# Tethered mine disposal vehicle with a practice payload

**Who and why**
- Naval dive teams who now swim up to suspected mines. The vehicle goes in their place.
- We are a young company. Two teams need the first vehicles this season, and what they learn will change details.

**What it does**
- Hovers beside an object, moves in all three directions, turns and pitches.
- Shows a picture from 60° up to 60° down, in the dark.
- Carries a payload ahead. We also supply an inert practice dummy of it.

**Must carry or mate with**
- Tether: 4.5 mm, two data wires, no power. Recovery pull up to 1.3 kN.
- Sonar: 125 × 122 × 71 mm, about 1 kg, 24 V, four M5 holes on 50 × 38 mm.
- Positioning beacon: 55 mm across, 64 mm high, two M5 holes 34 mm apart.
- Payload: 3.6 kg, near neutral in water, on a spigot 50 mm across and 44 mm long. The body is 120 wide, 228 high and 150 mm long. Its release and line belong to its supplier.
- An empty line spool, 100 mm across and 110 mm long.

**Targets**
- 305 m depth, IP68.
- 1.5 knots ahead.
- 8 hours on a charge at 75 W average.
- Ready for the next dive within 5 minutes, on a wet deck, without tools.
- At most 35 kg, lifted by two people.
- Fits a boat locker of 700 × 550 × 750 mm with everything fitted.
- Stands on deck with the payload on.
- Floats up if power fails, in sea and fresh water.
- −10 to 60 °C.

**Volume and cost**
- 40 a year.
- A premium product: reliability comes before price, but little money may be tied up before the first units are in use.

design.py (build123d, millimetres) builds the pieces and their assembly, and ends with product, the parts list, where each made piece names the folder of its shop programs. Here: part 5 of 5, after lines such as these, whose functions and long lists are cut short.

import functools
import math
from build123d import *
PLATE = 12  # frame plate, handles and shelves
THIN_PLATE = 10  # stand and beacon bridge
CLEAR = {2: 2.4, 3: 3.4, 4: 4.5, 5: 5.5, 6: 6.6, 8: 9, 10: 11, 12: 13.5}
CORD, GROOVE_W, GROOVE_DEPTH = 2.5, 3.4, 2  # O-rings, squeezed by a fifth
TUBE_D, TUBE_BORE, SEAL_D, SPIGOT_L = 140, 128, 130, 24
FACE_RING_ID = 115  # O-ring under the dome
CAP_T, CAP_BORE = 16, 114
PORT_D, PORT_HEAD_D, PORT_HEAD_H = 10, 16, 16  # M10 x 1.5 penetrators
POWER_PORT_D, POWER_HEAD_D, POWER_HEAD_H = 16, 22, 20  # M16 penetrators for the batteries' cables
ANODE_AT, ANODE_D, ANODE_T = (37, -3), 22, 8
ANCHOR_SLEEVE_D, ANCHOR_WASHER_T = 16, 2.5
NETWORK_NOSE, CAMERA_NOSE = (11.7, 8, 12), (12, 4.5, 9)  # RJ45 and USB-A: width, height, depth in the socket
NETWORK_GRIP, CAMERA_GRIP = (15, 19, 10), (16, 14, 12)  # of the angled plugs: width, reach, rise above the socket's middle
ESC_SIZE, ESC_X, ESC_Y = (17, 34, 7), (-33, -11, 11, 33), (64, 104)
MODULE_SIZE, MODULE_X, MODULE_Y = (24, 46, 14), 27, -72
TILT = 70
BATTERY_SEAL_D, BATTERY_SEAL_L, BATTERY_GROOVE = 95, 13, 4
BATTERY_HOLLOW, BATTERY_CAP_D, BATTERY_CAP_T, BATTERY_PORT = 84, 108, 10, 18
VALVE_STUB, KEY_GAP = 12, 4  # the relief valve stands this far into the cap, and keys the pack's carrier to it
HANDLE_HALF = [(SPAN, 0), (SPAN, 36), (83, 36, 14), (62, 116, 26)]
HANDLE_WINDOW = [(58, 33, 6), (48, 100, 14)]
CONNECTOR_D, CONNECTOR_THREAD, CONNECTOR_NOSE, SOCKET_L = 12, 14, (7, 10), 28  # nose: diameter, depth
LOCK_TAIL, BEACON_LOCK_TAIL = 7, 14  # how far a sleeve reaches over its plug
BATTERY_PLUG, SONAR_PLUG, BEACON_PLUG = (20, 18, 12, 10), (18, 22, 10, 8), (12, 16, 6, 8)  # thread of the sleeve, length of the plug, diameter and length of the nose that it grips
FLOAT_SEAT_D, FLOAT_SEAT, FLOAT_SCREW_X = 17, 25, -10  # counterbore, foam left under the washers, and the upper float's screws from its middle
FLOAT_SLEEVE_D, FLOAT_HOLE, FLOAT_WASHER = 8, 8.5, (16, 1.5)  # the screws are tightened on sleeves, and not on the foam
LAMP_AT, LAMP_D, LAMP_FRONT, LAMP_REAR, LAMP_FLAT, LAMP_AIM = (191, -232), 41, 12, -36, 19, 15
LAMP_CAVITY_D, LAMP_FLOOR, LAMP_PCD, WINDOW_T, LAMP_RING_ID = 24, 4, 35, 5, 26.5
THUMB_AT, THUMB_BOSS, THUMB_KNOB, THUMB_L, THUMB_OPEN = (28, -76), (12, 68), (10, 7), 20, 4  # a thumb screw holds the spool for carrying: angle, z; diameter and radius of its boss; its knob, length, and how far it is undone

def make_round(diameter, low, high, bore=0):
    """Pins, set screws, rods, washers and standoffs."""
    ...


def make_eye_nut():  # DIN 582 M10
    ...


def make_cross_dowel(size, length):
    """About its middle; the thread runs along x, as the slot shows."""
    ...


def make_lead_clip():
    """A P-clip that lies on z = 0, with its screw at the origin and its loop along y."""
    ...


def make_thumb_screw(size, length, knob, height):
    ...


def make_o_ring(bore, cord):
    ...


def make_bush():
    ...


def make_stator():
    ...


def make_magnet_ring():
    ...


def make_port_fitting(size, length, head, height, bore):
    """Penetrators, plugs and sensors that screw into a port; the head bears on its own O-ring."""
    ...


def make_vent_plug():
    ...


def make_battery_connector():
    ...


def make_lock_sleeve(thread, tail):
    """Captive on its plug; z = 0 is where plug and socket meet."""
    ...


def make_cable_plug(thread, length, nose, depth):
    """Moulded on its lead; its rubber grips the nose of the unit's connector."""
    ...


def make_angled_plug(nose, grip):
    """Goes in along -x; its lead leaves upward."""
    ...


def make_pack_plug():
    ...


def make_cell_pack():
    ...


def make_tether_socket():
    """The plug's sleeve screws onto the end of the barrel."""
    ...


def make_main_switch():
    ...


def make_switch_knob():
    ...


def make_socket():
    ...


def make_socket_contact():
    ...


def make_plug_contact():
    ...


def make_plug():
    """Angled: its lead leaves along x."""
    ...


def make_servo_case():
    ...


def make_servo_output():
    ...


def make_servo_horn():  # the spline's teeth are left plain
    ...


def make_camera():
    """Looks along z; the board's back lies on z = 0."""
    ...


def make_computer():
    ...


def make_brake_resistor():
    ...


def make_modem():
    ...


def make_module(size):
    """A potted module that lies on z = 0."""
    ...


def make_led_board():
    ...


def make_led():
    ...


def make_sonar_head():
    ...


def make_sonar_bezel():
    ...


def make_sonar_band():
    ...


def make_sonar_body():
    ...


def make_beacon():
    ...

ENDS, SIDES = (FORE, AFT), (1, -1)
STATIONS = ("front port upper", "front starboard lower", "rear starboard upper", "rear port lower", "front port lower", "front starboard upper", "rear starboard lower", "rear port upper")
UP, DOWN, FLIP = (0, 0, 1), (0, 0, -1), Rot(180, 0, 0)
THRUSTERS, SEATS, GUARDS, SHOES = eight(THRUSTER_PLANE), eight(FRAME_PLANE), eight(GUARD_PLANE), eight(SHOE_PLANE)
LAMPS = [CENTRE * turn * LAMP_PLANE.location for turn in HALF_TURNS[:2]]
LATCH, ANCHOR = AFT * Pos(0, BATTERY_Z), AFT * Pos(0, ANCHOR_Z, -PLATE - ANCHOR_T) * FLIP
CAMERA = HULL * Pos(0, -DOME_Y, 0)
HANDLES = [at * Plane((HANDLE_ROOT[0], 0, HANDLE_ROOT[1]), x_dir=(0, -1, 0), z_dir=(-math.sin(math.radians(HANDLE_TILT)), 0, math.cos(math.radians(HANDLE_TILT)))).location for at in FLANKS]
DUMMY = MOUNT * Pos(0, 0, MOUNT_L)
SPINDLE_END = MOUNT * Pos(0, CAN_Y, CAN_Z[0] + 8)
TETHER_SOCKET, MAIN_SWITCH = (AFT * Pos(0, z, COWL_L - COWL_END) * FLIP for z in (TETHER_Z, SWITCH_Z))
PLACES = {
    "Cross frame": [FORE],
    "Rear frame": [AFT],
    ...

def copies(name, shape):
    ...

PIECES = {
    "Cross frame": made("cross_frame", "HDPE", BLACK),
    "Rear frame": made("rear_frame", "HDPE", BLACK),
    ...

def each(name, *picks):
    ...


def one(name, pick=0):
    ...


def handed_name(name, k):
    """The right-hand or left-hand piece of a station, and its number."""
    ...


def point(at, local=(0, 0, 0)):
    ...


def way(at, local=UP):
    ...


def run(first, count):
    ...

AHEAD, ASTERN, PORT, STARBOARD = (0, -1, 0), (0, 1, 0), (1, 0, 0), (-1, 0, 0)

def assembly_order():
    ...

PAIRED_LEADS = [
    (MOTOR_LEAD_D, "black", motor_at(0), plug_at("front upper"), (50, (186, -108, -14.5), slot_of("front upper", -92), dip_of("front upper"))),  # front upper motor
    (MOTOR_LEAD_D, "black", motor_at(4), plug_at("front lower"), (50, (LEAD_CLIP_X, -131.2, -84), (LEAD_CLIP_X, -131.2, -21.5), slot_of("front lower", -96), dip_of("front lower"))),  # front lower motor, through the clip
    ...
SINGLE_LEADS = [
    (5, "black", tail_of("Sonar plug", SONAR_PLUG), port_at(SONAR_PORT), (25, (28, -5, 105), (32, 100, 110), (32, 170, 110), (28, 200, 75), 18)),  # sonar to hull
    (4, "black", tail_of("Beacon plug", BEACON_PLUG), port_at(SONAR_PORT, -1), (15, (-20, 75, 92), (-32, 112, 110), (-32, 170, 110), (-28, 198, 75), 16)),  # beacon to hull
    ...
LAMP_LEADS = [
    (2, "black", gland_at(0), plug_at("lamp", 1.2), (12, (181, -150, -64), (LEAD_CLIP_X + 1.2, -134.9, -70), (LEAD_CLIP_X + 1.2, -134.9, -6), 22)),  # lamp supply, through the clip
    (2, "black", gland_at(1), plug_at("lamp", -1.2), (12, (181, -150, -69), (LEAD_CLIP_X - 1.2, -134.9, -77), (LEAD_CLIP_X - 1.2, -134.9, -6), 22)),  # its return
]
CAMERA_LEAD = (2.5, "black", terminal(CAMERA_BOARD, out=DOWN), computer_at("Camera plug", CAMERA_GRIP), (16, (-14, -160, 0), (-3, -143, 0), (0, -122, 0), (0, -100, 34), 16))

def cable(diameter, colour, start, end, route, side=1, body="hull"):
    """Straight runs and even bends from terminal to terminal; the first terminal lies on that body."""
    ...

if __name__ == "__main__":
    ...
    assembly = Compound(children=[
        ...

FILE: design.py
        *copies("Rail dowel", make_cross_dowel(5, PLATE)),  # Rail dowel
        *copies("Handle dowel", make_cross_dowel(6, PLATE)),  # Handle dowel
        *copies("Keel dowel", make_cross_dowel(5, THIN_PLATE)),  # Keel dowel
        *copies("Hull O-ring", make_o_ring(SEAL_D - 2 * GROOVE_DEPTH, CORD)),  # Hull O-ring
        *copies("Dome O-ring", make_o_ring(FACE_RING_ID + 1, CORD)),  # Dome O-ring
        *copies("Battery O-ring", make_o_ring(BATTERY_SEAL_D - 2 * GROOVE_DEPTH, CORD)),  # Battery O-ring
        *copies("Lamp O-ring", make_o_ring(LAMP_RING_ID + 0.5, 1.5)),  # Lamp O-ring
        *copies("Spool washer", make_round(20, 0, 1.5, 4.3)),  # Spool washer
        *copies("Float washer", make_round(FLOAT_WASHER[0], 0, FLOAT_WASHER[1], 4.3)),  # Float washer
        *copies("Float sleeve", make_round(FLOAT_SLEEVE_D, 0, FLOAT_SEAT, CLEAR[4])),  # Float sleeve
        *copies("Spool thumb screw", make_thumb_screw(4, THUMB_L, *THUMB_KNOB)),  # Spool thumb screw
        *copies("Eye washer", make_round(30, 0, ANCHOR_WASHER_T, 10.5)),  # Eye washer
        *copies("Anchor sleeve", make_round(ANCHOR_SLEEVE_D, -PLATE, 0, 10.5)),  # Anchor sleeve
        *copies("Tether eye", make_eye_nut()),  # Tether eye
        *copies("Lead clip", make_lead_clip()),  # Lead clip
        *copies("Anode", make_round(ANODE_D, 0, ANODE_T, CLEAR[5])),  # Anode
        *copies("Latch wave washer", make_round(11, 0, 0.5, 5.3)),  # Latch wave washer
        *copies("Lamp wave washer", make_round(9, 0, 0.5, 4.3)),  # Lamp wave washer
        *copies("Shaft bush", make_bush()),  # Shaft bush
        *copies("Motor stator", make_stator()),  # Motor stator
        *copies("Motor magnet ring", make_magnet_ring()),  # Motor magnet ring
        *copies("Penetrator", make_port_fitting(PORT_D, CAP_T - 1, PORT_HEAD_D, PORT_HEAD_H, 6)),  # Penetrator
        *copies("Power penetrator", make_port_fitting(POWER_PORT_D, CAP_T - 1, POWER_HEAD_D, POWER_HEAD_H, 10)),  # Power penetrator
        *copies("Vent plug", make_vent_plug()),  # Vent plug
        *copies("Main switch", make_main_switch()),  # Main switch
        *copies("Switch knob", make_switch_knob()),  # Switch knob

        *copies("Depth sensor", make_port_fitting(PORT_D, CAP_T - 1, PORT_HEAD_D, PORT_HEAD_H, 0)),  # Depth sensor
        *copies("Battery connector", make_battery_connector()),  # Battery connector
        *copies("Battery plug", make_cable_plug(*BATTERY_PLUG)),  # Battery plug
        *copies("Battery plug sleeve", make_lock_sleeve(BATTERY_PLUG[0], LOCK_TAIL)),  # Battery plug sleeve
        *copies("Sonar plug", make_cable_plug(*SONAR_PLUG)),  # Sonar plug
        *copies("Sonar plug sleeve", make_lock_sleeve(SONAR_PLUG[0], LOCK_TAIL)),  # Sonar plug sleeve
        *copies("Beacon plug", make_cable_plug(*BEACON_PLUG)),  # Beacon plug
        *copies("Beacon plug sleeve", make_lock_sleeve(BEACON_PLUG[0], BEACON_LOCK_TAIL)),  # Beacon plug sleeve
        *copies("Pack plug", make_pack_plug()),  # Pack plug
        *copies("Network plug", make_angled_plug(NETWORK_NOSE, NETWORK_GRIP)),  # Network plug
        *copies("Camera plug", make_angled_plug(CAMERA_NOSE, CAMERA_GRIP)),  # Camera plug
        *copies("Relief valve", make_port_fitting(PORT_D, BATTERY_CAP_T + VALVE_STUB, PORT_HEAD_D, PORT_HEAD_H, 0)),  # Relief valve
        *copies("Lamp penetrator", make_port_fitting(6, 8, 11, 11, 4)),  # Lamp penetrator
        *copies("Tether socket", make_tether_socket()),  # Tether socket
        *copies("Lamp socket", make_socket()),  # Lamp socket
        *copies("Lamp socket contact", make_socket_contact()),  # Lamp socket contact
        *copies("Lamp plug", make_plug()),  # Lamp plug
        *copies("Lamp plug contact", make_plug_contact()),  # Lamp plug contact
        *copies("Lamp plug sleeve", make_lock_sleeve(CONNECTOR_THREAD, LOCK_TAIL)),  # Lamp plug sleeve
        *copies("Lead socket", make_socket()),  # Lead socket
        *copies("Socket contact", make_socket_contact()),  # Socket contact
        *copies("Lead plug", make_plug()),  # Lead plug
        *copies("Plug contact", make_plug_contact()),  # Plug contact
        *copies("Lead plug sleeve", make_lock_sleeve(CONNECTOR_THREAD, LOCK_TAIL)),  # Lead plug sleeve
        *copies("Cell pack", make_cell_pack()),  # Cell pack
        *copies("Motor controller", make_module(ESC_SIZE)),  # Motor controller
        *copies("Brake resistor", make_brake_resistor()),  # Brake resistor
        *copies("Logic converter", make_module(MODULE_SIZE)),  # Logic converter
        *copies("Sonar converter", make_module(MODULE_SIZE)),  # Sonar converter
        *copies("Ethernet switch", make_module(MODULE_SIZE)),  # Ethernet switch
        *copies("Computer", make_computer()),  # Computer
        *copies("Tether modem", make_modem()),  # Tether modem
        *copies("Camera", make_camera()),  # Camera
        *copies("Tilt servo case", make_servo_case()),  # Tilt servo case
        *copies("Tilt servo output", make_servo_output()),  # Tilt servo output
        *copies("Servo horn", make_servo_horn()),  # Servo horn
        *copies("LED board", make_led_board()),  # LED board
        *copies("LED", make_led()),  # LED
        *copies("Sonar head", make_sonar_head()),  # Sonar head
        *copies("Sonar bezel", make_sonar_bezel()),  # Sonar bezel
        *copies("Sonar band", make_sonar_band()),  # Sonar band
        *copies("Sonar body", make_sonar_body()),  # Sonar body
        *copies("Beacon", make_beacon()),  # Beacon
    ])
    propellers = [f"{station} propeller" for station in STATIONS]
    lamps = ("port lamp", "starboard lamp")
    product = {
        "name": "Underwater ROV for mine disposal, with inert payload dummy",
        "yearly": 40,
        "pieces": PIECES,
        "bodies": {
            "hull": [],
            **{name: [*[one(piece, k) for piece in ("Rotor bell", "Rotor shaft", "Shaft clip", "Motor magnet ring", "Shaft collar", "Collar set screw")], one(*handed_name("propeller", k)), *each("Propeller screw, thread lock", *run(k, 2))]
               for k, name in enumerate(propellers)},
            "camera": [one("Camera cradle"), one("Camera"), one("Tilt servo output"), one("Servo horn"), one("Spline screw"), *each("Camera screw")],
            **{name: [*[one(piece, k) for piece in ("Lamp housing", "LED board", "LED", "Reflector", "Lamp O-ring", "Lamp window", "Lamp pivot screw")], *each("Lamp penetrator", *run(k, 2)), *each("Window screw", *run(k, 4))]
               for k, name in enumerate(lamps)},
            "spool": each("Line spool"),
            "battery latch": each("Battery latch"),
            "main switch": each("Switch knob"),
        },
        # The horn sits on a spline, the modules under the tray in thermal adhesive, and a plug in its socket by the grip of its rubber or its contacts
        "joins": [
            *[[a, b, how] for one_piece, other, how in (("Rotor shaft", "Rotor bell", "press"), ("Motor magnet ring", "Rotor bell", "glue"), ("Motor stator", "Thruster base", "glue"),
                                                        ("Shaft clip", "Rotor shaft", "snap"), ("Servo horn", "Tilt servo output", "press"), ("LED board", "Lamp housing", "glue"), ("LED", "LED board", "solder"),
                                                        ("Lead plug", "Lead socket", "press"), ("Lamp plug", "Lamp socket", "press"), ("Battery plug", "Battery connector", "press"), ("Pack plug", "Cell pack", "press"),
                                                        ("Sonar plug", "Sonar body", "press"), ("Beacon plug", "Beacon", "press"), ("Network plug", "Computer", "press"), ("Camera plug", "Computer", "press")) for a, b in zip(each(one_piece), each(other))],
            *[[bush, one("Thruster base", k // 2), "press"] for k, bush in enumerate(each("Shaft bush"))],
            *[[pad, other, "glue"] for k, pad in enumerate(each("Pack pad")) for other in (one("Cell pack", k // 2), one(("Nose carrier", "Cell carrier")[k % 2], k // 2))],
            *[[socket, one("Port rack" if at.position.X > 0 else "Starboard rack"), "snap"] for name in ("Lead socket", "Lamp socket") for socket, at in zip(each(name), PLACES[name])],
            *[[insert, one(("Cross frame", "Rear frame", "Port rack", "Starboard rack", "Cross frame", "Cross frame", "Spool housing")[k // 2]), "press"] for k, insert in enumerate(each("Insert"))],
            *[[copy, one(holder), how] for names, holder, how in ((["Standoff", "Computer standoff"], "Tray", "press"), (["Motor controller", "Logic converter", "Ethernet switch", "Sonar converter"], "Tray", "glue"),
                                                                  (["Upper jacket", "Lower jacket"], "Hull tube", "glue"), (["Guide rod", "Short guide rod"], "Spool housing", "glue"),
                                                                  (["Tilt pin"], "Camera bracket", "glue"), (["Dummy dowel"], "Dummy spigot", "press"), (["Latch post"], "Rear frame", "press")) for name in names for copy in each(name)],
        ],
        "joints": [
            *[{"name": name, "type": "hinge", "on": "hull", "moves": name, "at": point(at), "axis": way(at)} for name, at in zip(propellers, THRUSTERS)],
            {"name": "camera tilt", "type": "hinge", "on": "hull", "moves": "camera", "at": point(CAMERA), "axis": list(PORT), "range": [-TILT, TILT]},
            *[{"name": f"{name} aim", "type": "hinge", "on": "hull", "moves": name, "at": point(LAMPS[k]), "axis": list(PORT), "range": [-LAMP_AIM, LAMP_AIM], "holds_by": [one("Lamp housing", k), one("Lamp holder", k)]}
              for k, name in enumerate(lamps)],
            {"name": "spool", "type": "hinge", "on": "hull", "moves": "spool", "at": point(SPINDLE_END), "axis": list(ASTERN)},
            {"name": "battery latch", "type": "hinge", "on": "hull", "moves": "battery latch", "at": point(LATCH), "axis": list(ASTERN), "holds_by": [one("Latch wave washer"), one("Battery latch")]},
            {"name": "main switch", "type": "hinge", "on": "hull", "moves": "main switch", "at": point(MAIN_SWITCH), "axis": list(ASTERN), "holds_by": [one("Main switch"), one("Switch knob")]},
        ],
        "drives": [
            *[{"joint": name, "by": [one("Motor stator", k), one("Motor magnet ring", k)], "rated": 0.3, "peak": 0.5, "speed": 21600} for k, name in enumerate(propellers)],
            {"joint": "camera tilt", "by": [one("Tilt servo case"), one("Tilt servo output")], "rated": 0.06, "peak": 0.18, "speed": 300},
        ],
        # It swims, with up to 35 N a thruster. The six axes of the hull come from mixing the eight propellers, and only these are joints
        "balances": True,
        "tools": [{"on": one("Mount collar"), "at": point(DUMMY), "payload_kg": 3.6}],
        # Battery bus, 18 V, 50 A: two packs, each by cores of 4 mm2 through its connector and an M16 penetrator to a 30 A fuse, a shunt and an ideal diode on the power board.
        #   The control board reads both shunts, and scales all throttles down so that neither pack gives more than 25 A, however unevenly they are charged.
        # Thruster rail, 18 V, 45 A: from the bus through the cut-off transistors, which need both the main switch and the control board's
        #   enable. The topside stop button, a leak or one second without the link drops the enable. Each of the eight motors (7.5 A rated, 12.5 A peak)
        #   has a 15 A fuse and a 30 A controller: two cores of 1.5 mm2 from the power board, a throttle lead from the control board, and phases by penetrator, socket and plug.
        #   At each arming the rail's capacitors first fill through 11 ohms, with 2 A at most. The cut-off closes 0.1 to 0.5 s later, the throttles wait 1 s, and it opens in 1 ms.
        #   The diodes let no braking current back into the packs: above 23.4 V a chopper on the rail puts it into the brake resistor, up to 550 W.
        #   The throttles take 100 ms or more from full speed to rest, so the eight rotors' 13 J come back at 260 W at most.
        # Auxiliary rail, 18 V, 7 A, switched by the main switch on the tail: both lamps (0.8 A each, dimmed by the control board), the beacon and two converters.
        # Logic rail, 5 V, 6 A, from the logic converter: control board, and through it computer, camera, tilt servo and depth sensor; modem; Ethernet switch.
        # Sonar rail, 24 V, 2 A, from the sonar converter. Sonar, computer and tether modem meet at the Ethernet switch; the tether ends at its socket,
        #   and its pull, 1.3 kN at most, goes by a thimble into the eye, and by the anchor plate into the top rails.
        "cables": [
            *[cable(*lead, side) for lead in PAIRED_LEADS for side in SIDES],
            *[cable(*lead) for lead in SINGLE_LEADS],
            *[cable(*lead, side, body) for lead in LAMP_LEADS for side, body in zip(SIDES, lamps)],
            cable(*CAMERA_LEAD, body="camera"),
        ],
        "order": assembly_order(),
        "show": [
            {"light": True, "seconds": 0.5},
            {"move": {**{name: 1080 for name in propellers}, "camera tilt": 60}, "seconds": 2, "steady": True},
            {"move": {**{name: 2160 if "upper" in name else 0 for name in propellers}, "camera tilt": -60}, "seconds": 2, "steady": True},
            {"move": {**{name: 1080 if "upper" in name else -1080 for name in propellers}, "camera tilt": 0, "spool": 720}, "seconds": 2, "steady": True},
        ],
        # The mass is an estimate: 18.6 kg for the base vehicle, 3.6 for the dummy, and 6.6 for sonar, beacon, side floats, stand, mount and trim.
        # The loads are the tether's greatest pull, and on each handle half the weight with half as much again for the jolt of lifting.
        "spec": {"grams": 28800, "depth_m": 305, "volts": 18, "watts": 75, "ip": 68, "run_hours": 8, "celsius": [-10, 60],
                 "loads": [{"on": one("Tether eye"), "newtons": 1300, "way": list(ASTERN)},
                           *[{"on": handle, "newtons": 210, "way": list(UP), "at": point(at, (0, (HANDLE_HALF[-1][1] + HANDLE_WINDOW[-1][1]) / 2, 0))} for handle, at in zip(each("Handle"), HANDLES)]]},
    }
